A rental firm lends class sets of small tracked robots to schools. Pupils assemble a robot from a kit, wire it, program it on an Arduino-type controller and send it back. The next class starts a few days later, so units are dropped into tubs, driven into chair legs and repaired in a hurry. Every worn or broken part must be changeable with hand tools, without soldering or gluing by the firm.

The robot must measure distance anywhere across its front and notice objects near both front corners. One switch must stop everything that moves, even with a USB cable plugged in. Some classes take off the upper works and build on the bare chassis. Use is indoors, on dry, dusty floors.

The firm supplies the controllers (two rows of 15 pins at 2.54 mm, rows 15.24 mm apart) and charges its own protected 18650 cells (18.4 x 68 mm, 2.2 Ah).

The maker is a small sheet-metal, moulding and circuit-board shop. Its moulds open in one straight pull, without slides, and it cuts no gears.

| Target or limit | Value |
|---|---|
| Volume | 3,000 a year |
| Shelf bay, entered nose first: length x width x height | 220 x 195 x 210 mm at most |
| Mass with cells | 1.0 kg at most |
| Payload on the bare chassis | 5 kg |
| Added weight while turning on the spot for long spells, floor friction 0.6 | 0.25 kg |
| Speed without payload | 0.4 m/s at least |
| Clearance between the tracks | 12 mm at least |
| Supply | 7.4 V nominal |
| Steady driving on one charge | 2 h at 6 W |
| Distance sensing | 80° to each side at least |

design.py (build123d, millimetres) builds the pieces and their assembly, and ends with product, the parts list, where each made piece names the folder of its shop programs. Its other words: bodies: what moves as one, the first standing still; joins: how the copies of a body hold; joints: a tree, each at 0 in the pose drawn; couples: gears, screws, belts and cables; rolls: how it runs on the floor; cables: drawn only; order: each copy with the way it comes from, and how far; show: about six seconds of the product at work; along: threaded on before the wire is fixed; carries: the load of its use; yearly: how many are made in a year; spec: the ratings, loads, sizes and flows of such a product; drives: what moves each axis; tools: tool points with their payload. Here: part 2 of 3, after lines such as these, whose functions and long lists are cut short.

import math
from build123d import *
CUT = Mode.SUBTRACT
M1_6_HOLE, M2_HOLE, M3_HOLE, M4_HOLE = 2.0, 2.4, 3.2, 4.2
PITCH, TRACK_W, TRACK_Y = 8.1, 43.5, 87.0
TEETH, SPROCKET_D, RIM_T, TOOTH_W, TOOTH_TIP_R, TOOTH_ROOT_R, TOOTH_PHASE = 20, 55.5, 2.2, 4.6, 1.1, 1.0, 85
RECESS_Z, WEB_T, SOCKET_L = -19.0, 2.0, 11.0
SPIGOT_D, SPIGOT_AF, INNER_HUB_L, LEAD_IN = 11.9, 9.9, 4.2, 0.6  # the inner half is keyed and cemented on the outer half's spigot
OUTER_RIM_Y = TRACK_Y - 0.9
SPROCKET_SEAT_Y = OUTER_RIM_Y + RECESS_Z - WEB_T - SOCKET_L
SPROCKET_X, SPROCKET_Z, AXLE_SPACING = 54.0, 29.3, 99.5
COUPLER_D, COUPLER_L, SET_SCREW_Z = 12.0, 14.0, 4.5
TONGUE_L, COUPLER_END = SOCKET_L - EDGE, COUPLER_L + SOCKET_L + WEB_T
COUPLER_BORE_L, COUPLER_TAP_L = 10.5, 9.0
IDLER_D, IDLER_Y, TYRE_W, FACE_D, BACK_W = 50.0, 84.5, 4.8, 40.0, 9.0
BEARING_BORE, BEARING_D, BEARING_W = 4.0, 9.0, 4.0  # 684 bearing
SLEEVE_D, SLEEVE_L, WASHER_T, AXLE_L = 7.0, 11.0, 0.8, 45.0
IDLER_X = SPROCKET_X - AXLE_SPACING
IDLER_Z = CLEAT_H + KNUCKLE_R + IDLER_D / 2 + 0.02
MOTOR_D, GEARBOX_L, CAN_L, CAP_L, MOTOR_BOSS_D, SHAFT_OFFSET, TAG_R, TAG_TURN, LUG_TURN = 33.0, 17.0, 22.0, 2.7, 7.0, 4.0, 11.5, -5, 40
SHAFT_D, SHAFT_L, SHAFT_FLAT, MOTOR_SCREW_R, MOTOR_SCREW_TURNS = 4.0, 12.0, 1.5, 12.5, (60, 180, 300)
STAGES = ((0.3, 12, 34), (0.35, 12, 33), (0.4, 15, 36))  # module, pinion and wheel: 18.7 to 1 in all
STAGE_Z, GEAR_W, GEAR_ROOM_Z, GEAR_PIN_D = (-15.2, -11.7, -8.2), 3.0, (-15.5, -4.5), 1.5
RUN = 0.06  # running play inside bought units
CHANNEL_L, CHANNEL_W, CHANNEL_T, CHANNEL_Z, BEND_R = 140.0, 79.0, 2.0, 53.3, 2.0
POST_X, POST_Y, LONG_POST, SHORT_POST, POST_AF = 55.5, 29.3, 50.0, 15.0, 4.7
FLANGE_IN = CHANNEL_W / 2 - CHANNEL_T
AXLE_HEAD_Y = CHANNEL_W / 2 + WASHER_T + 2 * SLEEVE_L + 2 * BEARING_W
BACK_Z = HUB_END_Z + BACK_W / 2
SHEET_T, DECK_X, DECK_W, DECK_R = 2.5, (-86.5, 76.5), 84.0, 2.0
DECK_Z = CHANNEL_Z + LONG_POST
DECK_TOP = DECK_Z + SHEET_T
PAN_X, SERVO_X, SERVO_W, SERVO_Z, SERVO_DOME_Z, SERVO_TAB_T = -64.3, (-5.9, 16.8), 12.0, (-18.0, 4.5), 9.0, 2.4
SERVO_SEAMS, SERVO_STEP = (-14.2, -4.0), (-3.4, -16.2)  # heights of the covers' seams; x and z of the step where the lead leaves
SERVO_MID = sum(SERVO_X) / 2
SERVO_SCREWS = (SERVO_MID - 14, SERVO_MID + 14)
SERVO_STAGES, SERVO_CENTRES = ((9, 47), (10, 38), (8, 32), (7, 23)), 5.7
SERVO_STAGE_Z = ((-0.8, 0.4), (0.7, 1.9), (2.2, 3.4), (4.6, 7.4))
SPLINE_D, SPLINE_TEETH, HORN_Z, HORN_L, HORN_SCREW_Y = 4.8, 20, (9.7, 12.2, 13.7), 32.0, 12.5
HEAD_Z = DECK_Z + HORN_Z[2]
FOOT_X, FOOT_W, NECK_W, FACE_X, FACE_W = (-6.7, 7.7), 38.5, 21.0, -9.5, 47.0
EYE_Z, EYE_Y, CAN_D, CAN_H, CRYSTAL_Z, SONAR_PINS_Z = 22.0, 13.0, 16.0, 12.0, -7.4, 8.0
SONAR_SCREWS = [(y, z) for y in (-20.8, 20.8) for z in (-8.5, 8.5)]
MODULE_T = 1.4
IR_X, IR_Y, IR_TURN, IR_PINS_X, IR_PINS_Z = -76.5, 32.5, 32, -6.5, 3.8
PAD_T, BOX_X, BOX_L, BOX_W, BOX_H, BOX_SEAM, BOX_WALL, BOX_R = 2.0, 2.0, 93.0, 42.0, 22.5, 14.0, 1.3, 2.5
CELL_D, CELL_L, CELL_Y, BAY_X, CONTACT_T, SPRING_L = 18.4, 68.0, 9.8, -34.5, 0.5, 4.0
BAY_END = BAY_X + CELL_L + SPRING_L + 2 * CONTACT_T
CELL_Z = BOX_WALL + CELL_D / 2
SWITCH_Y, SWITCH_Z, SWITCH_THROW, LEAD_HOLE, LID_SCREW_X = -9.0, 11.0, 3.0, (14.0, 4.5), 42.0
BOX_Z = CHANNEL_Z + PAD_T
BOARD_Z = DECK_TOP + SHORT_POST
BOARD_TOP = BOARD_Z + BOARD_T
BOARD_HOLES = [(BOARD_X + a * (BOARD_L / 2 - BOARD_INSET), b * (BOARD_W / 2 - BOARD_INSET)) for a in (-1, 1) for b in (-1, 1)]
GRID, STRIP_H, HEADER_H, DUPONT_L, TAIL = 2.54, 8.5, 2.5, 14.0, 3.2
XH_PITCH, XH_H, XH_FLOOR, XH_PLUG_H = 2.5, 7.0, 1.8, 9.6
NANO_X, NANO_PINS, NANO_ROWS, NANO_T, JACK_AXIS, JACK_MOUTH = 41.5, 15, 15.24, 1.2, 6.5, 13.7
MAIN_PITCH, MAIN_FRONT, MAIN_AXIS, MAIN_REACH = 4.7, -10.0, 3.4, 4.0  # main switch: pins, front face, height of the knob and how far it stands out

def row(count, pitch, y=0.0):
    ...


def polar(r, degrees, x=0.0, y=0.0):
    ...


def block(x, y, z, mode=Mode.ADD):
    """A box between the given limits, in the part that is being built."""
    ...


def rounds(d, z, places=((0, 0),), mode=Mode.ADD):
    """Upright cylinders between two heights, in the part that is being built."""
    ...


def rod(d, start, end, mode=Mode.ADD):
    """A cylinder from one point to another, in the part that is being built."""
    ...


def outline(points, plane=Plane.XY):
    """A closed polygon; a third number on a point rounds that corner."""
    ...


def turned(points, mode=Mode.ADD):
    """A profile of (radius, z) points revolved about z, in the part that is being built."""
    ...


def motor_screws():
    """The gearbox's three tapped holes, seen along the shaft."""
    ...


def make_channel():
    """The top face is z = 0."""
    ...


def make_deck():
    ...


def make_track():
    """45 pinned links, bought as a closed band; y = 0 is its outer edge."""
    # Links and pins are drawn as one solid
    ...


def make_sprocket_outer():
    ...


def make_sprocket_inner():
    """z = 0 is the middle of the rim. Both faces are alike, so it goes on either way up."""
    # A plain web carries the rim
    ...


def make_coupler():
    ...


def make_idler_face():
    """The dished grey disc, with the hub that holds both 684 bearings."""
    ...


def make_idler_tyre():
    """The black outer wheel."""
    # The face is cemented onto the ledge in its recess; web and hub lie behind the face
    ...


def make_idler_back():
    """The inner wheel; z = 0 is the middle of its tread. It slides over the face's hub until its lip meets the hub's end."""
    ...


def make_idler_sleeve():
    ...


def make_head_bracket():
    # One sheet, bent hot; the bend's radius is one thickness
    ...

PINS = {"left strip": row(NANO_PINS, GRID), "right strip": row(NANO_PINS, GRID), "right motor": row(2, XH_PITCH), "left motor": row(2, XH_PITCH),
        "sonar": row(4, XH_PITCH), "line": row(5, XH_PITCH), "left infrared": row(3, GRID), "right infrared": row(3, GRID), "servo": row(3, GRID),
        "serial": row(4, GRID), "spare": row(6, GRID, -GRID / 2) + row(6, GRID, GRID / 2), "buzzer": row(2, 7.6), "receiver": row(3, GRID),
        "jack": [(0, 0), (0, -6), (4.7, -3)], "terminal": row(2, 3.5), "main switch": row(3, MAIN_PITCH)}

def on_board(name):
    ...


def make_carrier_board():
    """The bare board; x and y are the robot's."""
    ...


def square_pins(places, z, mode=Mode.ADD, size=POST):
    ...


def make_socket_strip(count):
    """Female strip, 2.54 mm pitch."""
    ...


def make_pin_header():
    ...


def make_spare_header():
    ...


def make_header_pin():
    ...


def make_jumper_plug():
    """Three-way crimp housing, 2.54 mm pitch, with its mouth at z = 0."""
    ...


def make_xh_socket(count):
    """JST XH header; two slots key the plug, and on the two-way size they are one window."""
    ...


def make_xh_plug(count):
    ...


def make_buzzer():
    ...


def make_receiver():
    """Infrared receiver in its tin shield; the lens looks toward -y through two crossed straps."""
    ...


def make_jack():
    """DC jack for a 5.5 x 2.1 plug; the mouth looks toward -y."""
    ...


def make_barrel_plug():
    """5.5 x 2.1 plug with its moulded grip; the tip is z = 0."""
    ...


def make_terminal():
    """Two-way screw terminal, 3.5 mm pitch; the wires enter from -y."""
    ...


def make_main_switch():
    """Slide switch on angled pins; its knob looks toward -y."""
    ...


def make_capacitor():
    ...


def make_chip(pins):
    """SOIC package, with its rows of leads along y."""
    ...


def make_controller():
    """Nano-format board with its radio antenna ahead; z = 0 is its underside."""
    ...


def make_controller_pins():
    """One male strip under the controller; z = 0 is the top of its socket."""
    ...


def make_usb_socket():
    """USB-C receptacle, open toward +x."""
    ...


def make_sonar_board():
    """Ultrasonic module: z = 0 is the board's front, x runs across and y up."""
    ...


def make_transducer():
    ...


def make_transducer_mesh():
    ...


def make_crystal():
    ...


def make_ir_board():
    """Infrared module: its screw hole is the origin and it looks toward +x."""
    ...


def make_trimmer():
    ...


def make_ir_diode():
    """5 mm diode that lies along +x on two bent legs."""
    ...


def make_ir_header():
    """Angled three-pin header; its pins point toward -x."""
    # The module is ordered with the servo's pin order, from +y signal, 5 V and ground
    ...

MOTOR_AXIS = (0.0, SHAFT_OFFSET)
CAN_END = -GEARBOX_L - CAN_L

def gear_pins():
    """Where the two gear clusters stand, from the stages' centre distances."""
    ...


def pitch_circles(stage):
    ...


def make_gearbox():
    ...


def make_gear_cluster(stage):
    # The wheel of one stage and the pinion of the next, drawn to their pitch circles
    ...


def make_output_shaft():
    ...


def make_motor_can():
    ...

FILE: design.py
def make_motor_magnet():
    with BuildPart() as magnet:
        revolve(outline([(11.6, -34), (MOTOR_D / 2 - 0.9, -34), (MOTOR_D / 2 - 0.9, -21), (11.6, -21)], Plane.XZ), Axis.Z, 130)
    return magnet.part


def make_motor_rotor():
    """Shaft, pinion, three wound poles and commutator."""
    with BuildPart() as rotor:
        with BuildSketch(Plane.XY.offset(-32.5)):
            Circle(11.2)
            with PolarLocations(7.2, 3):
                Circle(2.6, mode=CUT)
            with PolarLocations(10.5, 3):
                Rectangle(3, 1.8, mode=CUT)
        extrude(amount=10)
        with Locations((0, 0, -27.5)), PolarLocations(6, 3, 60):
            Box(5.5, 7, 13.5)
        rounds(2 - RUN, (CAN_END - CAP_L - 1.5, STAGE_Z[0] + GEAR_W))
        rounds(pitch_circles(0)[0], (STAGE_Z[0], STAGE_Z[0] + GEAR_W))
        rounds(4.5, (CAN_END + RUN, -GEARBOX_L - 3 - RUN))
    return rotor.part


def make_motor_cap():
    """End cap with the rear bush and the brush holders."""
    r, back = MOTOR_D / 2 - 0.1, CAN_END - CAP_L
    with BuildPart() as cap:
        turned([(1, CAN_END), (r, CAN_END), (r, back + 0.4), (r - 0.4, back), (3.5, back), (3.5, back - 2), (3.1, back - 2.4), (0, back - 2.4), (0, back - 1.8), (1, back - 1.8)])
        for side in (-1, 1):
            with Locations(Rot(0, 0, LUG_TURN)):
                block((side * (r - 1.5), side * (r - 0.1)), (-1.5, 1.5), (CAN_END, CAN_END + 2))
            block((side * 2.35, side * 9), (-1.2, 1.2), (CAN_END, CAN_END + 3.5))
        rounds(4.5, (back - 0.8, back), [polar(TAG_R, TAG_TURN), polar(TAG_R, TAG_TURN + 180)])
    return cap.part


def make_motor_tag():
    with BuildPart() as tag:
        block((-0.25, 0.25), (-1.4, 1.4), (-5, 0))
        rod(1.2, (-1, 0, -3.6), (1, 0, -3.6), CUT)
    return tag.part


# ---------------------------------------------------------------- servo, bought as a unit

def servo_circles(stage):
    pinion, wheel = SERVO_STAGES[stage]
    return [2 * SERVO_CENTRES * teeth / (pinion + wheel) - 0.1 for teeth in (pinion, wheel)]


def spline(z):
    return outline([polar(SPLINE_D / 2 - 0.25 * (k % 2), 180 * k / SPLINE_TEETH) for k in range(2 * SPLINE_TEETH)], Plane.XY.offset(z))


def make_servo_case():
    half, middle = SERVO_W / 2, [(SERVO_CENTRES, 0)]
    with BuildPart() as case:
        block(SERVO_X, (-half, half), SERVO_Z)
        fillet(case.edges().filter_by(Axis.Z), 0.8)
        block((SERVO_SCREWS[0] - 2.2, SERVO_SCREWS[1] + 2.2), (-half + 0.2, half - 0.2), (-SERVO_TAB_T, 0))
        rounds(2.1, (-SERVO_TAB_T, 0), [(x, 0) for x in SERVO_SCREWS], CUT)
        rounds(SERVO_W - 0.4, (SERVO_Z[1], SERVO_DOME_Z))
        rounds(5.5, (SERVO_Z[1], SERVO_DOME_Z), middle)
        # Rooms for the motor and for the gears, with the floor between them
        inside = (SERVO_X[0] + 0.8, SERVO_X[1] - 0.8), (0.8 - half, half - 0.8)
        block(*inside, (SERVO_Z[0] + 1, -2), CUT)
        block(*inside, (-1, 3.7), CUT)
        rounds(9.8, (0, 7.5), mode=CUT)
        rounds(3.6, (0, 7.5), middle, CUT)
        rounds(1, (-1, 7.5), middle)
        rounds(SPLINE_D + RUN, (7, SERVO_DOME_Z), mode=CUT)
        rounds(1.4, (-2, -1), mode=CUT)
        rounds(2.4, (-2, -1), [(2 * SERVO_CENTRES, 0)], CUT)
        # The step in the bottom cover, with the lead's slot
        (x, z), front = SERVO_STEP, SERVO_X[0]
        block((front + 0.8, x + 1.8), inside[1], (SERVO_Z[0] + 0.5, z + 0.6))
        extrude(outline([(front, z), (x, z), (x + 1, SERVO_Z[0]), (front, SERVO_Z[0])], Plane.XZ), half, both=True, mode=CUT)
        block((front + 0.8, x - 0.2), (-2, 2), (z, z + 0.6), CUT)
        # Seams of the two covers, and the heads of the screws that hold them
        for height in SERVO_SEAMS:
            with BuildSketch(Plane.XY.offset(height)):
                with Locations((SERVO_MID, 0)):
                    Rectangle(SERVO_X[1] - front + 1, SERVO_W + 1)
                    RectangleRounded(SERVO_X[1] - front - 0.4, SERVO_W - 0.4, 0.6, mode=CUT)
            extrude(amount=0.25, mode=CUT)
        rounds(2, (z - 0.6, z), [(front + 1.3, y) for y in (1.4 - half, half - 1.4)])
    return case.part


def make_servo_motor():
    with BuildPart() as motor:
        rounds(8.6, (-14.5, -2))
        rounds(6, (-13, -3.5), mode=CUT)
        rounds(1, (-14, -2), mode=CUT)
    return motor.part


def make_servo_rotor():
    with BuildPart() as rotor:
        rounds(1 - RUN, (-13.8, 0))
        rounds(5.6, (-13 + RUN, -3.5 - RUN))
        rounds(servo_circles(0)[0], SERVO_STAGE_Z[0])
    return rotor.part


def make_servo_gear(stage):
    # The wheel of one stage and the pinion of the next, drawn to their pitch circles
    with BuildPart() as gear:
        rounds(servo_circles(stage)[1], SERVO_STAGE_Z[stage])
        rounds(servo_circles(stage + 1)[0], (SERVO_STAGE_Z[stage][0], SERVO_STAGE_Z[stage + 1][1] if stage != 0 else SERVO_STAGE_Z[2][0] - RUN))
        rounds((1.35 if stage == 1 else 1) + RUN, (-1, 8), mode=CUT)
    return gear.part


def make_servo_output():
    """Output gear, spline, and the shaft down to the potentiometer."""
    low, high = SERVO_STAGE_Z[3]
    with BuildPart() as output:
        rounds(servo_circles(3)[1], (low, high))
        rounds(SPLINE_D, (high, HORN_Z[0]))
        extrude(spline(HORN_Z[0]), HORN_Z[1] - HORN_Z[0], dir=(0, 0, 1))
        rounds(1.35, (-5, low))
        rounds(2.2, (SERVO_STAGE_Z[2][1] + RUN, low))
        rounds(2, (HORN_Z[1] - 4.5, HORN_Z[1]), mode=CUT)
    return output.part


def make_servo_potentiometer():
    with BuildPart() as potentiometer:
        rounds(9.6, (-7, -2))
        rounds(1.4, (-5.5, -2), mode=CUT)
        square_pins(row(3, 2.5, -3), (-14.5, -7), size=0.5)
    return potentiometer.part


def make_servo_board():
    with BuildPart() as board:
        block((-3, SERVO_X[1] - 1), (-4.8, 4.8), (-15.3, -14.5))
        block((1, 6), (-2, 2), (-16.6, -15.3))
    return board.part


def make_horn():
    """Two-armed horn on the servo's 20-tooth spline."""
    with BuildPart() as horn:
        with BuildSketch(Plane.XY.offset(HORN_Z[1])):
            tip = HORN_L / 2 - 2
            add(outline([(3.5, 0), (2, tip), (-2, tip), (-3.5, 0), (-2, -tip), (2, -tip)]))
            with Locations((0, -tip), (0, tip)):
                Circle(2)
            with Locations(*[(0, side * y) for side in (-1, 1) for y in (6, 8, 10)]):
                Circle(0.5, mode=CUT)
            with Locations((0, -HORN_SCREW_Y), (0, HORN_SCREW_Y)):
                Circle(0.8, mode=CUT)
        extrude(amount=HORN_Z[2] - HORN_Z[1])
        rounds(7.2, (HORN_Z[0], HORN_Z[2]))
        extrude(spline(HORN_Z[0]), HORN_Z[1] - HORN_Z[0], dir=(0, 0, 1), mode=CUT)
        rounds(2.2, HORN_Z[1:], mode=CUT)
    return horn.part


# ---------------------------------------------------------------- battery box, bought as a unit

BOX_FRONT, BOX_REAR = -BOX_L / 2, BOX_L / 2


def box_shell():
    with BuildPart() as shell:
        with BuildSketch(Plane.YZ):
            with Locations((0, BOX_H / 2)):
                RectangleRounded(BOX_W, BOX_H, BOX_R)
        extrude(amount=BOX_L / 2, both=True)
        fillet(shell.faces().filter_by(Axis.X).edges(), 0.6)
        with BuildSketch(Plane.YZ):
            with Locations((0, BOX_H / 2)):
                RectangleRounded(BOX_W - 2 * BOX_WALL, BOX_H - 2 * BOX_WALL, BOX_R - BOX_WALL)
        extrude(amount=BOX_L / 2 - BOX_WALL, both=True, mode=CUT)
    return shell.part


def make_battery_box():
    inside = BOX_W / 2 - BOX_WALL
    with BuildPart() as box:
        add(box_shell())
        block((BOX_FRONT, BOX_REAR - 2.5), (-BOX_W, BOX_W), (BOX_SEAM, BOX_H), CUT)
        for x in (BAY_X - 1.2, BAY_END):
            block((x, x + 1.2), (-inside, inside), (BOX_WALL, BOX_SEAM))
        block((BAY_X, BAY_END - 2), (-0.4, 0.4), (BOX_WALL, 8))
        rounds(4.4, (BOX_WALL, BOX_H - 5), [(LID_SCREW_X - 0.5, 0)])
        rounds(2, (BOX_H - 11, BOX_H - 5), [(LID_SCREW_X - 0.5, 0)], CUT)
        # Switch window, lead hole, notches for the contacts' tags, and two finger recesses; the lid is held by its screw alone
        block((BOX_FRONT, BOX_FRONT + BOX_WALL), (SWITCH_Y - 3.5, SWITCH_Y + 3.5), (SWITCH_Z - 2, SWITCH_Z + 2), CUT)
        rod(4, (BOX_FRONT, *LEAD_HOLE), (BOX_FRONT + BOX_WALL, *LEAD_HOLE), CUT)
        for y in (-CELL_Y, CELL_Y):
            block((BAY_X - 1.2, BAY_X), (y - 1.5, y + 1.5), (5, 7.5), CUT)
        block((BOX_FRONT, BOX_FRONT + 0.3), (-4, 4), (BOX_SEAM - 4.5, BOX_SEAM), CUT)
        block((BOX_FRONT, BOX_FRONT + 0.9), (-1.6, 1.6), (BOX_SEAM - 2.2, BOX_SEAM - 0.4), CUT)
        block((BOX_REAR - 0.8, BOX_REAR), (-6, 6), (BOX_H - 4.5, BOX_H - 2), CUT)
    return box.part


def make_battery_lid():
    screw = [(LID_SCREW_X - 0.5, 0)]
    with BuildPart() as lid:
        add(box_shell())
        block((BOX_FRONT, BOX_REAR - 2.7), (-BOX_W, BOX_W), (BOX_SEAM, BOX_H), Mode.INTERSECT)
        for x in (-15, 20):  # ribs that keep the cells down
            block((x, x + 1.2), (-CELL_Y - 4, CELL_Y + 4), (CELL_Z + CELL_D / 2 + 0.3, BOX_H - 1))
        rounds(4.4, (BOX_H - 5, BOX_H - 1), screw)
        block((LID_SCREW_X - 4, LID_SCREW_X + 1.7), (-3, 3), (BOX_H - 3, BOX_H - 1))
        rounds(4.1, (BOX_H - 1.8, BOX_H), screw, CUT)
        rounds(2.2, (BOX_H - 5, BOX_H), screw, CUT)
    return lid.part


def make_cell_contact():
    """Front contact with its solder tag; x = 0 lies against the partition."""
    with BuildPart() as contact:
        block((0, CONTACT_T), (-5, 5), (BOX_WALL, BOX_SEAM))
        block((-3, 0), (-1.2, 1.2), (6, 6.5))
    return contact.part


def make_cell_bridge():
    with BuildPart() as bridge:
        block((-CONTACT_T, 0), (-CELL_Y - 5, CELL_Y + 5), (BOX_WALL, BOX_SEAM))
    return bridge.part


def make_cell_spring():
    """Conical contact spring, 9 long when free; drawn as the cell presses it."""
    with BuildPart() as spring:
        turned([(3.4, 0), (4, 0), (2.8, SPRING_L), (2.2, SPRING_L)])
    return spring.part


def make_switch():
    """Slide switch; x = 0 lies against the box's front wall."""
    with BuildPart() as switch:
        block((0, 4.5), (-5.8, 5.8), (-2.4, 2.4))
        block((0.4, 2.6), (-2.5 - SWITCH_THROW / 2, 2.5 + SWITCH_THROW / 2), (-1.8, 1.8), CUT)
        block((0, 0.4), (-1.6 - SWITCH_THROW / 2, 1.6 + SWITCH_THROW / 2), (-1.6, 1.6), CUT)
        for y in (-3, 0, 3):
            block((4.5, 6.5), (y - 0.25, y + 0.25), (-0.6, 0.6))
    return switch.part


def make_switch_knob(reach=2.2):
    with BuildPart() as knob:
        block((0.45, 2.55), (-2.5, 2.5), (-1.75, 1.75))
        block((-reach, 0.45), (-1.5, 1.5), (-1.5, 1.5))
    return knob.part


def make_cell():
    with BuildPart() as cell:
        r = CELL_D / 2
        turned([(0, 0), (r - 0.4, 0), (r, 0.5), (r, CELL_L - 1.7), (r - 0.4, CELL_L - 1.2), (3.3, CELL_L - 1.2), (3.3, CELL_L), (0, CELL_L)])
    return cell.part


def make_pad():
    # Holds the battery box on the channel
    with BuildPart() as pad:
        block((-30, 30), (-15, 15), (0, PAD_T))
    return pad.part


# ---------------------------------------------------------------- standard parts

def shank(d, length):
    return [(d / 2, 0), (d / 2, 0.12 * d - length), (0.38 * d, -length), (0, -length)]


def hex_socket(across, top, depth):
    with BuildSketch(Plane.XY.offset(top)) as socket:
        RegularPolygon(across / 2, 6, major_radius=False)
    extrude(socket.sketch, -depth, mode=CUT)


def cross_recess(d, top, depth):
    with Locations((0, 0, top)):
        for turn in (0, 90):
            Box(d, 0.22 * d, 2 * depth, rotation=(0, 0, turn), mode=CUT)


def make_cap_screw(d, length, head, key):
    with BuildPart() as screw:
        turned([(0, d), (head / 2 - 0.1 * d, d), (head / 2, 0.9 * d), (head / 2, 0), *shank(d, length)])
        hex_socket(key, d, 0.55 * d)
    return screw.part


def make_pan_screw(d, length, head, height, pointed=False):
    tip = [(d / 2, 0), (d / 2, 0.8 * d - length), (0.2, -length), (0, -length)] if pointed else shank(d, length)
    with BuildPart() as screw:
        turned([(0, height), (0.3 * head, height), (0.44 * head, 0.75 * height), (head / 2, 0.42 * height), (head / 2, 0), *tip])
        cross_recess(0.9 * d, height, 0.7 * height)
    return screw.part


def make_motor_screw():
    """DIN 965 M3 x 6; z = 0 is the top of its head."""
    with BuildPart() as screw:
        turned([(0, 0), (2.8, 0), (2.8, -0.1), (1.5, -1.4), *shank(3, 6)[1:]])
        cross_recess(2.8, 0, 1)
    return screw.part


def make_set_screw():
    with BuildPart() as screw:
        turned([(0, 0), *shank(3, 6)])
        hex_socket(1.5, 0, 1.6)
    return screw.part


def hexagon(d, across, height):
    with BuildSketch() as section:
        RegularPolygon(across / 2, 6, major_radius=False)
        Circle(d / 2, mode=CUT)
    extrude(section.sketch, height)
    corner, edge = across * 0.58, across * 0.05
    turned([(0, 0), (across / 2, 0), (corner, edge), (corner, height - edge), (across / 2, height), (0, height)], Mode.INTERSECT)


def make_nut(d, across, height):
    with BuildPart() as nut:
        hexagon(d, across, height)
    return nut.part


def make_lock_nut():
    with BuildPart() as nut:
        hexagon(4, 7, 3.2)
        turned([(2, 3.2), (3.3, 3.2), (3.3, 4.4), (2.8, 5), (2, 5)])
    return nut.part


def make_standoff(length):
    """Brass hexagon, tapped M3 at both ends."""
    with BuildPart() as standoff:
        hexagon(3, POST_AF, length)
        if length > 20:
            rounds(3, (8, length - 8))
    return standoff.part


def make_washer(bore, outside, thickness):
    with BuildPart() as washer:
        rounds(outside, (0, thickness))
        rounds(bore, (0, thickness), mode=CUT)
    return washer.part


def make_bearing_outer():
    with BuildPart() as ring:
        r, w = BEARING_D / 2, BEARING_W
        turned([(r, 0), (r, w), (3.7, w), (3.7, w - 0.3), (2.85, w - 0.3), (2.85, 0.3), (3.7, 0.3), (3.7, 0)])
    return ring.part


# ---------------------------------------------------------------- places

SIDES = (Location(), Rot(0, 0, 180))
OUTWARD, FLIP = Rot(90, 0, 0), Rot(180, 0, 0)
SPIN = Rot(0, 0, TOOTH_PHASE)
HEAD = Pos(PAN_X, 0, HEAD_Z)
SERVO = Pos(PAN_X, 0, DECK_Z)
SONAR = HEAD * Plane((FACE_X, 0, EYE_Z), x_dir=(0, -1, 0), z_dir=(-1, 0, 0)).location
SONAR_SOCKET = SONAR * Pos(0, SONAR_PINS_Z, -MODULE_T) * Rot(0, 180, 0)
BOX = Pos(BOX_X, 0, BOX_Z)
SWITCH = BOX * Pos(BOX_FRONT + BOX_WALL, SWITCH_Y, SWITCH_Z)
MAIN_SWITCH = on_board("main switch") * Pos(0, MAIN_FRONT, MAIN_AXIS) * Rot(0, 0, 90)
NANO = Pos(NANO_X, 0, BOARD_TOP + STRIP_H + HEADER_H)
IRS = [Pos(IR_X, side * IR_Y, DECK_TOP + WASHER_T) * Rot(0, 0, 180 - side * IR_TURN) for side in (-1, 1)]
IR_PLUGS = [ir * Plane((IR_PINS_X - 1.3, 0, MODULE_T + IR_PINS_Z), x_dir=(0, -1, 0), z_dir=(-1, 0, 0)).location for ir in IRS]
BOARD_PLUGS = [on_board(name) * Pos(0, 0, HEADER_H) for name in ("left infrared", "right infrared", "servo")]
BARREL = on_board("jack") * Pos(0, 9 - JACK_MOUTH, JACK_AXIS) * Rot(90, 0, 0)
POSTS = [(x, y) for x in (-POST_X, POST_X) for y in (-POST_Y, POST_Y)]


def on_drive(y):
    """On both sprocket axes, y from the middle, with z outward."""
    return [side * Pos(SPROCKET_X, -y, SPROCKET_Z) * OUTWARD for side in SIDES]


def on_idler(y):
    return [side * Pos(IDLER_X, -y, IDLER_Z) * OUTWARD for side in SIDES]


MOTORS = on_drive(FLANGE_IN)
CANS = [motor * Pos(*MOTOR_AXIS) for motor in MOTORS]
TAGS = [can * Rot(0, 0, TAG_TURN + turn) * Pos(TAG_R, 0, CAN_END - CAP_L - 0.8) for can in CANS for turn in (0, 180)]
COUPLERS = [place * SPIN for place in on_drive(SPROCKET_SEAT_Y - COUPLER_L)]
BEARINGS = on_idler(AXLE_HEAD_Y - BEARING_W) + on_idler(AXLE_HEAD_Y - 2 * BEARING_W - SLEEVE_L)


def copies(places, piece):
    return [place * piece for place in places]


if __name__ == "__main__":
    assembly = Compound(children=[
        Pos(0, 0, CHANNEL_Z) * make_channel(),  # Channel-1
        # Drives
        *copies(MOTORS, make_gearbox()),  # Gearbox
        *copies([motor * Pos(*gear_pins()[0]) for motor in MOTORS], make_gear_cluster(0)),  # First gear
        *copies([motor * Pos(*gear_pins()[1]) for motor in MOTORS], make_gear_cluster(1)),  # Second gear
        *copies([motor * SPIN for motor in MOTORS], make_output_shaft()),  # Output shaft
        *copies(CANS, make_motor_can()),  # Motor can
        *copies([can * Rot(0, 0, turn) for can in CANS for turn in (25, 205)], make_motor_magnet()),  # Motor magnet
        *copies(CANS, make_motor_rotor()),  # Motor rotor
        *copies(CANS, make_motor_cap()),  # Motor cap
        *copies(TAGS, make_motor_tag()),  # Motor tag
        *copies([motor * Pos(x, y, CHANNEL_T) for motor in MOTORS for x, y in motor_screws()], make_motor_screw()),  # Motor screw
        *copies(COUPLERS, make_coupler()),  # Coupler
        *copies([place * Pos(0, SHAFT_FLAT + 6, SET_SCREW_Z) * Rot(-90, 0, 0) for place in COUPLERS], make_set_screw()),  # Set screw with thread lock
        *copies([place * SPIN for place in on_drive(SPROCKET_SEAT_Y + INNER_HUB_L / 2)], make_sprocket_inner()),  # Sprocket inner
        *copies([place * SPIN for place in on_drive(OUTER_RIM_Y)], make_sprocket_outer()),  # Sprocket outer
        *copies(on_drive(OUTER_RIM_Y + RECESS_Z), make_cap_screw(3, 8, 5.5, 2.5)),  # Sprocket screw with nylon patch
        # Idlers
        *copies(on_idler(IDLER_Y), make_idler_face()),  # Idler face
        *copies(on_idler(IDLER_Y), make_idler_tyre()),  # Idler tyre
        *copies(on_idler(IDLER_Y + BACK_Z), make_idler_back()),  # Idler back wheel
        *copies(BEARINGS, make_bearing_outer()),  # Bearing outer ring
        *copies(BEARINGS, make_washer(BEARING_BORE, 5.6, BEARING_W)),  # Bearing inner ring

        *copies(on_idler(AXLE_HEAD_Y - BEARING_W - SLEEVE_L) + on_idler(CHANNEL_W / 2 + WASHER_T), make_idler_sleeve()),  # Idler sleeve
        *copies(on_idler(AXLE_HEAD_Y), make_cap_screw(4, AXLE_L, 7, 3)),  # Idler axle
        *copies(on_idler(CHANNEL_W / 2), make_washer(4.3, 9, WASHER_T)),  # Axle washer
        *copies(on_idler(FLANGE_IN - 1), make_washer(4.3, 12, 1)),  # Wide washer
        *copies([place * FLIP for place in on_idler(FLANGE_IN - 1)], make_lock_nut()),  # Axle nut
        # Tracks
        *copies([side * Pos(0, -TRACK_Y, 0) for side in SIDES], make_track()),  # Track
        # Battery
        Pos(BOX_X - 8, 0, CHANNEL_Z) * make_pad(),  # Hook-and-loop pad-1
        BOX * make_battery_box(),  # Battery box-1
        BOX * make_battery_lid(),  # Battery lid-1
        BOX * Pos(LID_SCREW_X - 0.5, 0, BOX_H - 1.8) * make_pan_screw(2, 8, 4, 1.6),  # Lid screw-1
        *copies([BOX * Pos(BAY_X, y, 0) for y in (-CELL_Y, CELL_Y)], make_cell_contact()),  # Cell contact
        BOX * Pos(BAY_END, 0, 0) * make_cell_bridge(),  # Cell bridge-1
        *copies([BOX * Pos(BAY_X + CONTACT_T, CELL_Y, CELL_Z) * Rot(0, 90, 0), BOX * Pos(BAY_END - CONTACT_T, -CELL_Y, CELL_Z) * Rot(0, -90, 0)], make_cell_spring()),  # Cell spring
        *copies([BOX * Pos(BAY_X + CONTACT_T + SPRING_L, CELL_Y, CELL_Z) * Rot(0, 90, 0), BOX * Pos(BAY_END - CONTACT_T - SPRING_L, -CELL_Y, CELL_Z) * Rot(0, -90, 0)], make_cell()),  # Cell
        SWITCH * make_switch(),  # Power switch-1
        SWITCH * Pos(0, -SWITCH_THROW / 2, 0) * make_switch_knob(),  # Switch knob-1
        # Deck
        *copies([Pos(x, y, CHANNEL_Z) for x, y in POSTS], make_standoff(LONG_POST)),  # Long standoff
        Pos(0, 0, DECK_Z) * make_deck(),  # Deck-1
        *copies([Pos(x, y, DECK_TOP) for x, y in BOARD_HOLES], make_standoff(SHORT_POST)),  # Short standoff
        *copies([Pos(x, y, CHANNEL_Z - CHANNEL_T) * FLIP for x, y in POSTS] + [Pos(x, y, DECK_TOP) for x, y in POSTS]
                + [Pos(x, y, DECK_Z) * FLIP for x, y in BOARD_HOLES] + [Pos(x, y, BOARD_TOP) for x, y in BOARD_HOLES], make_pan_screw(3, 6, 6, 1.0)),  # Standoff screw
        # Infrared modules
        *copies(IRS, make_ir_board()),  # Infrared board
        *copies([ir * Pos(9, -3.2, MODULE_T) for ir in IRS], make_trimmer()),  # Infrared trimmer
        *copies([ir * Pos(9, 3.7, MODULE_T) * Rot(0, 0, 90) for ir in IRS], make_chip(8)),  # Infrared comparator
        *copies([ir * Pos(21, 3.7, MODULE_T) for ir in IRS], make_ir_diode()),  # Infrared emitter
        *copies([ir * Pos(21, -3.7, MODULE_T) for ir in IRS], make_ir_diode()),  # Infrared photodiode
        *copies([ir * Pos(IR_PINS_X, 0, MODULE_T) for ir in IRS], make_ir_header()),  # Infrared header
        *copies([ir * Pos(0, 0, -WASHER_T) for ir in IRS], make_washer(M3_HOLE, 7, WASHER_T)),  # Infrared washer
        *copies([ir * Pos(0, 0, MODULE_T) for ir in IRS], make_pan_screw(3, 8, 6, 1.0)),  # Infrared screw
        *copies([Pos(IR_X, y, DECK_Z) * FLIP for y in (-IR_Y, IR_Y)], make_nut(3, 5.5, 2.4)),  # Infrared nut
        # Servo
        SERVO * make_servo_case(),  # Servo case-1
        SERVO * Pos(2 * SERVO_CENTRES, 0, 0) * make_servo_motor(),  # Servo motor-1
        SERVO * Pos(2 * SERVO_CENTRES, 0, 0) * make_servo_rotor(),  # Servo rotor-1
        SERVO * Pos(SERVO_CENTRES, 0, 0) * make_servo_gear(0),  # Servo first gear-1
        SERVO * make_servo_gear(1),  # Servo second gear-1
        SERVO * Pos(SERVO_CENTRES, 0, 0) * make_servo_gear(2),  # Servo third gear-1
        SERVO * make_servo_output(),  # Servo output-1
        SERVO * make_servo_potentiometer(),  # Servo potentiometer-1
        SERVO * make_servo_board(),  # Servo board-1
        *copies([SERVO * Pos(x, 0, SHEET_T) for x in SERVO_SCREWS], make_pan_screw(2, 10, 4, 1.6)),  # Servo screw
        *copies([SERVO * Pos(x, 0, -SERVO_TAB_T) * FLIP * Rot(0, 0, 90) for x in SERVO_SCREWS], make_nut(2, 4, 1.6)),  # Servo nut
        # Head
        SERVO * make_horn(),  # Horn-1
        HEAD * make_pan_screw(2, 5, 4, 1.6),  # Horn screw-1
        HEAD * make_head_bracket(),  # Head bracket-1
        *copies([HEAD * Pos(0, y, SHEET_T) for y in (-HORN_SCREW_Y, HORN_SCREW_Y)], make_pan_screw(2.2, 6.5, 4.2, 1.8, pointed=True)),  # Bracket screw
        SONAR * make_sonar_board(),  # Ultrasonic board-1
        *copies([SONAR * Pos(x, 0, 0) for x in (-EYE_Y, EYE_Y)], make_transducer()),  # Ultrasonic transducer
        *copies([SONAR * Pos(x, 0, 0) for x in (-EYE_Y, EYE_Y)], make_transducer_mesh()),  # Transducer mesh
        SONAR * Pos(0, CRYSTAL_Z, 0) * make_crystal(),  # Ultrasonic crystal-1
        SONAR * Pos(4, -1, -MODULE_T) * FLIP * Rot(0, 0, 90) * make_chip(16),  # Ultrasonic chip-1
        SONAR_SOCKET * make_xh_socket(4),  # Ultrasonic socket-1
        *copies([SONAR * Pos(x, y, SHEET_T) for x, y in SONAR_SCREWS], make_pan_screw(1.6, 10, 3.2, 1.3)),  # Ultrasonic screw
        *copies([SONAR * Pos(x, y, -MODULE_T) * FLIP for x, y in SONAR_SCREWS], make_nut(1.6, 3.2, 1.3)),  # Ultrasonic nut
        # Carrier board
        Pos(0, 0, BOARD_Z) * make_carrier_board(),  # Carrier board-1
        *copies([on_board("left strip"), on_board("right strip")], make_socket_strip(NANO_PINS)),  # Controller socket
        on_board("serial") * make_socket_strip(4),  # Serial socket-1
        *copies([on_board("left motor"), on_board("right motor")], make_xh_socket(2)),  # Motor socket
        on_board("sonar") * make_xh_socket(4),  # Sensor socket-1
        on_board("line") * make_xh_socket(5),  # Line sensor socket-1
        *copies([on_board("left infrared"), on_board("right infrared"), on_board("servo")], make_pin_header()),  # Pin header
        on_board("spare") * make_spare_header(),  # Spare header-1
        *copies([on_board("spare") * Pos(*pin) for pin in PINS["spare"]], make_header_pin()),  # Spare header pin
        on_board("buzzer") * make_buzzer(),  # Buzzer-1
        on_board("receiver") * make_receiver(),  # Remote receiver-1
        on_board("jack") * make_jack(),  # Power jack-1
        on_board("terminal") * make_terminal(),  # Screw terminal-1
        *copies([on_board("inlet capacitor"), on_board("rail capacitor")], make_capacitor()),  # Capacitor
        on_board("driver") * make_chip(16),  # Motor driver-1
        on_board("main switch") * make_main_switch(),  # Main switch-1
        MAIN_SWITCH * Pos(0, SWITCH_THROW / 2, 0) * make_switch_knob(MAIN_REACH),  # Main switch knob-1
        NANO * make_controller(),  # Controller-1
        *copies([NANO * Pos(0, y, -HEADER_H) for y in (-NANO_ROWS / 2, NANO_ROWS / 2)], make_controller_pins()),  # Controller pins
        NANO * Pos(15.5, 0, NANO_T) * make_usb_socket(),  # USB socket-1
        # Plugs
        *copies([on_board("left motor"), on_board("right motor")], make_xh_plug(2)),  # Motor plug
        *copies([on_board("sonar"), SONAR_SOCKET], make_xh_plug(4)),  # Ribbon plug
        *copies(BOARD_PLUGS + IR_PLUGS, make_jumper_plug()),  # Jumper plug
        BARREL * make_barrel_plug(),  # Barrel plug-1
    ])


# ---------------------------------------------------------------- wiring

def at(place, x=0.0, y=0.0, z=0.0):
    return (place * Pos(x, y, z)).position


def wire(d, colour, points, on_head=0):
    """A core through the points; the last on_head of them move with the head."""
    points = [Vector(point) for point in points]
    steps = [b - a for a, b in zip(points, points[1:])]
    ways = [way.normalized() for way in (steps[0], *[a / a.length ** 2 + b / b.length ** 2 for a, b in zip(steps, steps[1:])], steps[-1])]
    bodies = ["frame"] * (len(points) - on_head) + ["head"] * on_head
    return {"d": d, "finish": colour + " plastic", "through": [[body, [round(v, 2) for v in point], [round(v, 3) for v in way]] for body, point, way in zip(bodies, points, ways)]}


def out_of(plug, x, z):
    """A core's end in its plug, and a point clear above it."""
    return [at(plug, x, 0, z - 1.5), at(plug, x, 0, z + 2)]


def ribbon(d, colours, start, path, end, on_head=0):
    """Cores side by side. start and end give a core's points by its place in the row; path lists a middle point and the way across."""
    places = [k for k, _ in row(len(colours), 1)]
    return [wire(d, colour, [*start(k), *[Vector(point) + Vector(across).normalized() * k * d for point, across in path], *reversed(end(k))], on_head) for k, colour in zip(places, colours)]


def motor_lead(colour, tag, path, plug, pin):
    return wire(LEAD_D, colour, [at(tag, z=-5), at(tag, z=-6.5), *path, *reversed(out_of(plug, pin * XH_PITCH / 2, XH_PLUG_H))])


def beside(path, shift):
    return [Vector(point) + Vector(shift) for point in path]


# Rails. 7.4 V from the two cells: slide switch, twin lead, barrel plug, 2.6 A resettable fuse, two MOSFETs that shut off a reversed supply or more than 9 V,
#        then the main switch, and behind it the MX1508 bridge and both 5 V rails.
#        1.6 A lasting; 3 A on full cells with both motors and the servo stalled, until the motors' fuses open.
#        5 V, 2 A from the AP63205 converter on the carrier board: the servo, which stalls at 0.65 A, and the two infrared modules, 0.02 A each.
#        5 V, 0.1 A from the controller's own regulator, or from USB: ultrasonic module, receiver, buzzer and the bridge's logic.
# Left and right gearmotor: one half of the bridge each (1.5 A, 2.5 A peak), a resettable fuse that holds 0.5 A and opens from 1 A, and a red and a black lead.
# A motor stalls at 1.2 A. No encoder, no brake.
# Servo: pin D9, three cores. Ultrasonic module: four-core ribbon, from -y Vcc, Trig (D13), Echo (D12) and Gnd. Infrared modules: A0 and A1, three cores each.
# All five three-way plugs have one pin order, from -y signal, 5 V and ground, and their leads run straight through. A lead on the wrong header
# meets the same rail, and a plug that is turned round keeps its 5 V in the middle.
# The MOSFETs stay on through the motors' kick, so the cells take it; with either switch off, a suppressor diode behind the main switch does. 100 nF lies across each motor's socket.
# The plug cuts off the screw terminal, the second inlet.
# The main switch stops whatever either inlet feeds. It cuts motors and servo with USB plugged in too, since the controller is fed through a diode.
Y = (0, 1, 0)
LEAD_D, CORE_D = 1.4, 1.2
# The leads are limp and hang free; the jumpers and the servo's lead are laid a few millimetres wide, clear of the head and with easy bends
REAR_LEADS = [(33, -24, 92), (22, -45, 104), (11, -47, 122), (4, -39, 136), (-1, -28, 140)]
FRONT_LEADS = [(-66, 5, 63), (-52, 11, 80), (-35, 8, 94), (-21, 0, 98), (-15.5, -3.2, 104.5), (-15, -11, 111), (-18, -28, 116), (-22, -36, 128), (-18, -30, 140)]
BATTERY_LEAD = [(-52, 11.5, 67), (-49, 7, 77), (-36, 4, 87), (-22, 3.5, 96), (-15, 3.2, 104.5), (-14, 11, 111), (-18, 27, 116), (-24, 42, 125), (-32, 58, 133), (-29, 68, 133), (-19, 68, 130)]
SERVO_LEAD = [(-67.2, 0, 80.6), (-61, 0, 78.3), (-46, 0, 82.5), (-33, -1, 91), (-22, -1, 98.5), (-19.3, 0, 104.5)]
SERVO_LOOP = [((-24, -8, 112), (1, 1, 0)), ((-33, -18, 117), (1, -1, 0)), ((-44, -27, 120), (0, -1, 0)), ((-59, -33, 124), (0, -1, 0)), ((-68, -34, 137), (0, -1, 0)), ((-71, -33, 156), (0, -1, 0)),
              ((-64, -28, 177), (0, -1, 0)), ((-52, -24, 182), (0, -1, 0)), ((-38, -21, 179), (0, -1, 0)), ((-26, -19, 171), (0, -1, 0)), ((-20, -17, 157), (0, -1, 0))]
SONAR_ARCH = [((-19, 0, 142), Y), ((-10, 2, 148), (-1, 4, 2)), ((10, 6, 154.5), (-1, 3, 3)), ((25, 8, 163), (-2, 4, 2)), ((31, 6, 175), (-1, 3, 0)), ((26, 2, 183.5), (-1, 3, -2)),
              ((12, 0, 186), (0, 1, -1)), ((-8, 2, 180), (1, 2, -3)), ((-30, 3, 170.5), (1, 2, -3)), ((-48.5, 1, 159), (2, 3, -2)), ((-55.5, 0, 150.5), (1, 4, -1))]
IR_ARCH = [((-48.3, 16.8, 113.8), (1, 3, -1)), ((-43, 19, 122), (3, 3, -1)), ((-40.5, 18.5, 133), (4, 3, 0)), ((-39.5, 16, 144.5), (2, 3, -1)), ((-33, 14, 150.5), (0, 3, -2)), ((-26.7, 13.5, 145), (-1, 4, 0))]

CABLES = [
    motor_lead("red", TAGS[0], [(67.5, 16, 36), (71, 17.5, 44), (73, 16, 53), (70, 15, 63), (56, 11, 77), (43, -2, 82.5), *REAR_LEADS], on_board("left motor"), 1),
    motor_lead("black", TAGS[1], [(46, 17, 37), (54, 18, 43), (64, 15, 46.5), (71.5, 11, 49.5), (73.5, 5, 55), (71, -3, 63), (60, -14, 77), *beside(REAR_LEADS, (3, -1, 0))], on_board("left motor"), -1),
    motor_lead("black", TAGS[2], [(-67.5, -15.5, 36), (-71, -13.5, 43.5), (-73, -5, 52), *beside(FRONT_LEADS, (0.9, 0.3, 0.6))], on_board("right motor"), -1),
    motor_lead("red", TAGS[3], [(-46, -17, 37), (-54, -18, 43), (-64, -16, 46.5), (-71.5, -10, 49.5), (-73, -2, 55.5), *beside(FRONT_LEADS, (-0.7, -0.3, -0.6))], on_board("right motor"), 1),
    wire(CORE_D, "red", [at(BOX, BAY_X - 3, -CELL_Y, 6.5), at(SWITCH, 6.5, 0, -0.6)]),
    *[wire(LEAD_D, "black", [*inside, at(BOX, BOX_FRONT + 1, LEAD_HOLE[0], LEAD_HOLE[1] + k), at(BOX, BOX_FRONT - 1, LEAD_HOLE[0], LEAD_HOLE[1] + k),
                             *beside(BATTERY_LEAD, (-k, 0, k / 2)), at(BARREL, k, 0, 40), at(BARREL, k, 0, 34.5)])
      for k, inside in ((0.7, [at(SWITCH, 6, 3.3, 0), at(BOX, -38.5, 2, 9), at(BOX, -40, 10.5, 6)]), (-0.7, [at(BOX, BAY_X - 3, CELL_Y + 1, 6.2), at(BOX, -40.5, 13, 4.5)]))],
    *ribbon(CORE_D, ("brown", "red", "orange"), lambda k: [at(SERVO, SERVO_X[0] + 1.55, -k * CORE_D, SERVO_STEP[1] + z) for z in (1.5, -2)],
            [(point, (0, -1, 0)) for point in SERVO_LEAD] + SERVO_LOOP, lambda k: out_of(BOARD_PLUGS[2], -k * GRID, DUPONT_L)),
    *ribbon(CORE_D, ("#dfe3ea",) * 4, lambda k: out_of(on_board("sonar"), k * XH_PITCH, XH_PLUG_H), SONAR_ARCH,
            lambda k: out_of(SONAR_SOCKET, k * XH_PITCH, XH_PLUG_H), on_head=2),
    *[core for side, colours, sensor, plug in zip((-1, 1), (("blue", "green", "yellow"), ("orange", "red", "brown")), IR_PLUGS, BOARD_PLUGS)
      for core in ribbon(LEAD_D, colours, lambda k: out_of(sensor, k * GRID, DUPONT_L), [((x, side * y, z), across) for (x, y, z), across in IR_ARCH], lambda k: out_of(plug, k * GRID, DUPONT_L))],
]


# ---------------------------------------------------------------- product

def numbered(name, *numbers):
    return [f"{name}-{k}" for k in numbers]


def every(name, count, first=1):
    return numbered(name, *range(first, first + count))


def male(d, pitch, length, start=0.0):
    return [{"male": True, "d": d, "pitch": pitch, "from": [0, 0, -start], "to": [0, 0, -length]}]


def female(d, pitch, start, end):
    return {"male": False, "d": d, "pitch": pitch, "from": list(start), "to": list(end)}


def made(folder, material, finish):
    return {"folder": folder, "material": material, "finish": finish}


def bought(name, finish, material, grams, **more):
    return {"bought": name, "finish": finish, "material": material, "grams": grams, **more}


GEARMOTOR = "33GB-520 brushed DC motor 12 V 4 W with spur gearbox 18.7:1, 320 rpm"
MICRO_SERVO = "SG90 micro servo 5 V with spur gearbox 261:1 and potentiometer"
HOLDER = "covered battery box for two 18650 cells in series, with slide switch 3 A"
INFRARED = "infrared obstacle sensor module 5 V"  # ordered with the S-V-G pin order
ULTRASONIC = "HC-SR04 ultrasonic sensor module 5 V"
CONTROLLER = "Nano V3 controller module with Bluetooth and USB-C"
BOARD_SWITCH = "slide switch on angled pins, 6 A at 28 V DC"
GREY, BLACK, WHITE, BLUE = "#76848a plastic", "black plastic", "#ecebe2 plastic", "#1d5c9c plastic"
SET_SCREW, SPROCKET_SCREW = "Set screw with thread lock", "Sprocket screw with nylon patch"  # the sprocket's screw has a dry patch, since liquid thread lock would crack the ABS hub
HANDS = (("left", 1, -1), ("right", 2, 1))

PIECES = {
    "Channel": made("channel", "aluminium 5052-H32", "black anodised"),
    "Deck": made("deck", "PC", BLACK),
    "Head bracket": made("head_bracket", "PC", BLACK),
    "Sprocket outer": made("sprocket_outer", "ABS", GREY),
    "Sprocket inner": made("sprocket_inner", "ABS", GREY),
    "Coupler": {**made("coupler", "aluminium 6061-T6", "aluminium"), "threads": [
        female(3, 0.5, (0, 0, COUPLER_END), (0, 0, COUPLER_END - COUPLER_TAP_L)), female(3, 0.5, (0, COUPLER_D / 2, SET_SCREW_Z), (0, SHAFT_D / 2, SET_SCREW_Z))]},
    "Idler face": made("idler_face", "ABS", "#6f8296 plastic"),
    "Idler tyre": made("idler_tyre", "ABS", BLACK),
    "Idler back wheel": made("idler_back", "ABS", BLACK),
    "Idler sleeve": made("idler_sleeve", "aluminium 6061-T6", "black anodised"),
    "Carrier board": made("carrier_board", "FR4", BLACK),
    "Track": bought("model tank track chain, 45 plastic links of 8.1 mm pitch on steel pins", "#1b1d20 plastic", "PA6", 56),
    "Gearbox": bought(GEARMOTOR, "zinc steel", "steel", 34, threads=[female(3, 0.5, (x, y, 0), (x, y, GEAR_ROOM_Z[1])) for x, y in motor_screws()]),
    "First gear": bought(GEARMOTOR, "steel", "steel", 2),
    "Second gear": bought(GEARMOTOR, "steel", "steel", 3),
    "Output shaft": bought(GEARMOTOR, "steel", "steel", 5),
    "Motor can": bought(GEARMOTOR, "zinc steel", "steel", 19),
    "Motor magnet": bought(GEARMOTOR, "dark grey paint", "ferrite", 7),
    "Motor rotor": bought(GEARMOTOR, "copper", "steel", 21),
    "Motor cap": bought(GEARMOTOR, BLACK, "PA6", 3),
    "Motor tag": bought(GEARMOTOR, "brass", "brass", 0.05),
    "Motor screw": bought("DIN 965 countersunk screw M3x6 with thread lock", "zinc steel", "steel", 0.4, threads=male(3, 0.5, 6, 1.4)),
    SET_SCREW: {"bought": "ISO4026 M3x6", "finish": "blackened steel"},
    SPROCKET_SCREW: {"bought": "ISO4762 M3x8", "finish": "nickel"},
    "Bearing outer ring": {"bought": "BEARING 684"},  # one shielded bearing, drawn as its two rings without the balls
    "Bearing inner ring": {"bought": "BEARING 684"},
    "Idler axle": {"bought": "ISO4762 M4x45", "finish": "blackened steel"},
    "Axle washer": {"bought": "ISO7089 M4"},
    "Wide washer": bought("ISO 7093 wide washer for M4", "zinc steel", "steel", 0.8),
    "Axle nut": {"bought": "ISO10511 M4"},
    "Hook-and-loop pad": bought("self-adhesive hook-and-loop pad 60 x 30", "black fabric", "fabric", 2),
    "Battery box": bought(HOLDER, BLACK, "ABS", 16, threads=[female(2, 0.4, (LID_SCREW_X - 0.5, 0, BOX_H - 5), (LID_SCREW_X - 0.5, 0, BOX_H - 11))]),
    "Battery lid": bought("lid of the covered battery box", BLACK, "ABS", 9),
    "Lid screw": {"bought": "ISO7045 M2x8", "finish": "blackened steel"},
    "Cell contact": bought(HOLDER, "nickel", "steel", 0.5),
    "Cell bridge": bought(HOLDER, "nickel", "steel", 1.4),
    "Cell spring": bought(HOLDER, "nickel", "spring steel", 0.3),
    "Power switch": bought(HOLDER, "steel", "steel", 0.8),
    "Switch knob": bought(HOLDER, BLACK, "acetal (POM)", 0.1),
    "Cell": bought("18650 lithium cell 3.7 V 2.2 Ah with protection circuit and thermistor", "#2f6fc0 plastic", "steel", 47),
    "Long standoff": bought("hexagon standoff M3 x 50, female both ends", "brass", "brass", 7.3, threads=[female(3, 0.5, (0, 0, 0), (0, 0, 8)), female(3, 0.5, (0, 0, LONG_POST), (0, 0, LONG_POST - 8))]),
    "Short standoff": bought("hexagon standoff M3 x 15, female both ends", "brass", "brass", 1.6, threads=[female(3, 0.5, (0, 0, 0), (0, 0, SHORT_POST))]),
    "Standoff screw": bought("wafer head screw M3x6 with nylon patch", "nickel", "steel", 0.5, threads=male(3, 0.5, 6)),
    "Infrared board": bought(INFRARED, BLUE, "FR4", 1.3),
    "Infrared trimmer": bought(INFRARED, "#1565d8 plastic", "PBT", 0.4),
    "Infrared comparator": bought(INFRARED, BLACK, "epoxy", 0.1),
    "Infrared emitter": bought(INFRARED, "clear", "epoxy", 0.3),
    "Infrared photodiode": bought(INFRARED, BLACK, "epoxy", 0.3),
    "Infrared header": bought(INFRARED, BLACK, "PBT", 0.3),
    "Infrared washer": bought("nylon washer 3.2 x 7 x 0.8", WHITE, "PA6", 0.03),
    "Infrared screw": bought("wafer head screw M3x8 with nylon patch", "nickel", "steel", 0.6, threads=male(3, 0.5, 8)),
    "Infrared nut": {"bought": "ISO4032 M3"},
    "Servo case": bought(MICRO_SERVO, "#1c35c8 plastic", "PC", 2.8),
    "Servo motor": bought(MICRO_SERVO, "steel", "steel", 2.2),
    "Servo rotor": bought(MICRO_SERVO, "copper", "steel", 1.3),
    "Servo first gear": bought(MICRO_SERVO, WHITE, "acetal (POM)", 0.1),
    "Servo second gear": bought(MICRO_SERVO, WHITE, "acetal (POM)", 0.1),
    "Servo third gear": bought(MICRO_SERVO, WHITE, "acetal (POM)", 0.1),
    "Servo output": bought(MICRO_SERVO, WHITE, "acetal (POM)", 0.4, threads=[female(2, 0.4, (0, 0, HORN_Z[1]), (0, 0, HORN_Z[1] - 4.5))]),
    "Servo potentiometer": bought(MICRO_SERVO, "#3f9c4a plastic", "PBT", 0.8),
    "Servo board": bought(MICRO_SERVO, "#1d6b3a plastic", "FR4", 0.6),
    "Servo screw": {"bought": "ISO7045 M2x10"},
    "Servo nut": {"bought": "ISO4032 M2"},
    "Horn": bought("two-armed servo horn, 20 teeth", WHITE, "PA6", 0.4),
    "Horn screw": {"bought": "ISO7045 M2x5"},
    "Bracket screw": {"bought": "TAPPING 2.2x6.5"},
    "Ultrasonic board": bought(ULTRASONIC, BLUE, "FR4", 2.8),
    "Ultrasonic transducer": bought(ULTRASONIC, "aluminium", "aluminium", 2.2),
    "Transducer mesh": bought(ULTRASONIC, "#33373a paint", "steel", 0.1),
    "Ultrasonic crystal": bought(ULTRASONIC, "nickel", "steel", 0.5),
    "Ultrasonic chip": bought(ULTRASONIC, BLACK, "epoxy", 0.2),
    "Ultrasonic socket": bought(ULTRASONIC, WHITE, "PA6", 0.4),
    "Ultrasonic screw": {"bought": "ISO7045 M1.6x10"},
    "Ultrasonic nut": {"bought": "ISO4032 M1.6"},
    "Controller socket": bought("socket strip 1 x 15, 2.54 mm", BLACK, "PBT", 1.4),
    "Serial socket": bought("socket strip 1 x 4, 2.54 mm", BLACK, "PBT", 0.4),
    "Motor socket": bought("JST XH socket, 2 ways, 3 A", WHITE, "PA6", 0.3),
    "Sensor socket": bought("JST XH socket, 4 ways", WHITE, "PA6", 0.4),
    "Line sensor socket": bought("JST XH socket, 5 ways", WHITE, "PA6", 0.5),
    "Pin header": bought("pin header 1 x 3, 2.54 mm", BLACK, "PBT", 0.2),
    "Spare header": bought("pin header 2 x 6, 2.54 mm", BLACK, "PBT", 0.3),
    "Spare header pin": bought("pin header 2 x 6, 2.54 mm", "tin", "brass", 0.04),
    "Buzzer": bought("TMB12A05 buzzer 5 V", BLACK, "PBT", 1.8),
    "Remote receiver": bought("shielded infrared remote receiver 38 kHz", "tin", "steel", 0.6),
    "Power jack": bought("DC jack 5.5 x 2.1, 5 A", BLACK, "PBT", 1.8),
    "Screw terminal": bought("screw terminal, 2 ways, 3.5 mm", "#4fae5c plastic", "PA6", 1.2),
    "Capacitor": bought("electrolytic capacitor 100 uF 16 V, 6.3 x 5.4", "aluminium", "aluminium", 0.4),
    "Motor driver": bought("MX1508 dual H-bridge motor driver 1.5 A, SOP-16", BLACK, "epoxy", 0.2),
    "Main switch": bought(BOARD_SWITCH, BLACK, "PBT", 1.2),
    "Main switch knob": bought(BOARD_SWITCH, BLACK, "acetal (POM)", 0.1),
    "Controller": bought(CONTROLLER, "#3a3d3c plastic", "FR4", 3.5),
    "Controller pins": bought(CONTROLLER, BLACK, "PBT", 1),
    "USB socket": bought(CONTROLLER, "nickel", "steel", 0.8),
    "Motor plug": bought("JST XH plug, 2 ways, 3 A", WHITE, "PA6", 0.2),
    "Ribbon plug": bought("JST XH plug, 4 ways", WHITE, "PA6", 0.4),
    "Jumper plug": bought("jumper plug, 3 ways, 2.54 mm", BLACK, "PBT", 0.5),
    "Barrel plug": bought("moulded DC barrel plug 5.5 x 2.1, 3 A", BLACK, "PVC", 5),
}

BODIES, JOINTS, COUPLES, JOINS, DRIVES = {"frame": ["Channel-1"]}, [], [], [], []


def hinge(name, parts, place, axis, **more):
    BODIES[name] = parts
    JOINTS.append({"name": name, "type": "hinge", "on": "frame", "moves": name, "at": list(place.position), "axis": axis, **more})


def gear_train(names, parts, stages):
    """Each gear of a bought train follows the next one, from the output back to the rotor."""
    for fast, slow, pinion, wheel, (small, large) in zip(names, names[1:], parts, parts[1:], stages):
        COUPLES.append({"follows": fast, "drive": slow, "ratio": -large / small, "between": [pinion, wheel], "unit": True})


for (hand, k, _), motor, can, idler in zip(HANDS, MOTORS, CANS, on_idler(IDLER_Y)):
    forward = [0, -1, 0]
    train = [f"{hand} {name}" for name in ("rotor", "first gear", "second gear", "sprocket")]
    gears = [f"{name}-{k}" for name in ("Motor rotor", "First gear", "Second gear", "Output shaft")]
    hinge(train[3], [f"{name}-{k}" for name in ("Output shaft", "Coupler", SET_SCREW, "Sprocket inner", "Sprocket outer", SPROCKET_SCREW)], motor, forward)
    for name, gear, place in zip(train, gears, (can, *[motor * Pos(*pin) for pin in gear_pins()])):
        hinge(name, [gear], place, forward)
    gear_train(train, gears, [stage[1:] for stage in STAGES])
    hinge(f"{hand} idler", [f"Idler face-{k}", f"Idler tyre-{k}", f"Idler back wheel-{k}", *numbered("Bearing outer ring", k, k + 2)], idler, forward)
    for wheel, rim in (("Idler tyre", "Sprocket outer"), ("Idler back wheel", "Sprocket inner")):
        COUPLES.append({"follows": f"{hand} idler", "drive": train[3], "between": [f"{wheel}-{k}", f"{rim}-{k}"], "belt": f"Track-{k}"})
    JOINS += [[f"{name}-{k}", f"Idler face-{k}", "glue"] for name in ("Idler tyre", "Idler back wheel")]  # ABS solvent cement
    JOINS += [[f"Sprocket inner-{k}", f"Sprocket outer-{k}", "glue"], *[[ring, f"Idler face-{k}", "press"] for ring in numbered("Bearing outer ring", k, k + 2)]]
    # 320 rpm at 12 V is 187 rpm on the 7 V that the cells give under load: 0.5 m/s. On those 7 V a track pulls 3.5 N lasting (0.45 A) and 9.7 N stalled (1.2 A)
    DRIVES.append({"joint": train[3], "by": [f"Motor can-{k}", f"Motor rotor-{k}"], "rated": 0.09, "peak": 0.25, "speed": 1120, "brake": False})

SONAR_PARTS = ["Ultrasonic board-1", *every("Ultrasonic transducer", 2), *every("Transducer mesh", 2), "Ultrasonic crystal-1", "Ultrasonic chip-1", "Ultrasonic socket-1"]
SERVO_TRAIN = ["servo rotor", "servo first gear", "servo second gear", "servo third gear", "head"]
SERVO_GEARS = ["Servo rotor-1", "Servo first gear-1", "Servo second gear-1", "Servo third gear-1", "Servo output-1"]
hinge("head", ["Servo output-1", "Horn-1", "Horn screw-1", "Head bracket-1", *every("Bracket screw", 2), *SONAR_PARTS, *every("Ultrasonic screw", 4), *every("Ultrasonic nut", 4), "Ribbon plug-2"],
      HEAD, [0, 0, 1], range=[-90, 90])
for name, gear, x in zip(SERVO_TRAIN, SERVO_GEARS, (2, 1, 0, 1)):
    hinge(name, [gear], SERVO * Pos(x * SERVO_CENTRES, 0, 0), [0, 0, 1])
gear_train(SERVO_TRAIN, SERVO_GEARS, SERVO_STAGES)
DRIVES.append({"joint": "head", "by": ["Servo case-1", "Servo output-1"], "rated": 0.05, "peak": 0.15, "speed": 600, "brake": False})
BODIES["switch"] = ["Switch knob-1"]
JOINTS.append({"name": "switch", "type": "slide", "on": "frame", "moves": "switch", "at": list(SWITCH.position), "axis": [0, 1, 0], "range": [0, SWITCH_THROW], "holds_by": ["Switch knob-1", "Power switch-1"]})
BODIES["main switch"] = ["Main switch knob-1"]
JOINTS.append({"name": "main switch", "type": "slide", "on": "frame", "moves": "main switch", "at": list(MAIN_SWITCH.position), "axis": [1, 0, 0], "range": [0, SWITCH_THROW], "holds_by": ["Main switch knob-1", "Main switch-1"]})

SOLDERED = [*every("Controller socket", 2), "Serial socket-1", *every("Motor socket", 2), "Sensor socket-1", "Line sensor socket-1", *every("Pin header", 3),
            "Buzzer-1", "Remote receiver-1", "Power jack-1", "Screw terminal-1", *every("Capacitor", 2), "Motor driver-1", "Main switch-1"]
PLUGGED = [("Motor plug-1", "Motor socket-1"), ("Motor plug-2", "Motor socket-2"), ("Ribbon plug-1", "Sensor socket-1"), ("Ribbon plug-2", "Ultrasonic socket-1"), ("Barrel plug-1", "Power jack-1"),
           *zip(every("Jumper plug", 5), every("Pin header", 3) + every("Infrared header", 2)), *zip(every("Controller pins", 2), every("Controller socket", 2))]
JOINS += [[part, "Carrier board-1", "solder"] for part in [*SOLDERED, *every("Spare header pin", 12)]]
JOINS += [[pin, "Spare header-1", "press"] for pin in every("Spare header pin", 12)]
JOINS += [[plug, socket, "press"] for plug, socket in PLUGGED]  # spring contacts grip the pins, and a hand unplugs them
# Each half of the pad sticks to its piece; the halves peel apart, and the box comes out sideways for new cells
JOINS += [["Hook-and-loop pad-1", "Channel-1", "glue"], ["Battery box-1", "Hook-and-loop pad-1", "glue"]]


def put(parts, way, travel):
    return {"put": parts, "from": [round(v, 3) for v in way], "travel": travel}


UP, DOWN, AHEAD, BEHIND = (0, 0, 1), (0, 0, -1), (-1, 0, 0), (1, 0, 0)
# Gearmotors, servo, modules and battery box come assembled; each goes on as the list of its parts
ORDER = [{"put": ["Channel-1"]}, put(every("Long standoff", 4), UP, 10), put(every("Standoff screw", 4), DOWN, 10)]
for (hand, k, side), coupler in zip(HANDS, COUPLERS):
    outside, inside = (0, side, 0), (0, -side, 0)
    motor = [f"{name}-{k}" for name in ("Gearbox", "First gear", "Second gear", "Output shaft", "Motor can", "Motor rotor", "Motor cap")]
    ORDER += [
        {"put": motor + every("Motor magnet", 2, 2 * k - 1) + every("Motor tag", 2, 2 * k - 1), "path": [[0, -side * 14, 0], [0, 0, -40]]},
        put(every("Motor screw", 3, 3 * k - 2), outside, 10), put([f"Coupler-{k}"], outside, 15), put([f"{SET_SCREW}-{k}"], at(coupler, y=1) - at(coupler), 8),
        {"group": f"{hand} sprocket", "steps": [{"put": [f"Sprocket outer-{k}"]}, put([f"Sprocket inner-{k}"], inside, 10)]},
        put([f"@{hand} sprocket"], outside, 15), put([f"{SPROCKET_SCREW}-{k}"], outside, 30)]

# The wheels come cemented and cured; the outer bearing is pressed to its shoulder by its outer ring, and the inner one is pushed by both its rings up to the sleeve
for hand, k, side in HANDS:
    outside, inside = (0, side, 0), (0, -side, 0)
    ORDER += [
        {"group": f"{hand} idler", "steps": [
            {"put": [f"Idler face-{k}"]}, put([f"Idler tyre-{k}"], inside, 35), put([f"Idler back wheel-{k}"], inside, 16),
            put([f"Bearing outer ring-{k}", f"Bearing inner ring-{k}"], outside, 20), put([f"Idler axle-{k}"], outside, 65), put([f"Idler sleeve-{k}"], inside, 45),
            put([f"Bearing outer ring-{k + 2}", f"Bearing inner ring-{k + 2}"], inside, 35), put([f"Idler sleeve-{k + 2}"], inside, 30), put([f"Axle washer-{k}"], inside, 20)]},
        put([f"@{hand} idler"], outside, 20), put([f"Wide washer-{k}"], inside, 14), put([f"Axle nut-{k}"], inside, 13)]
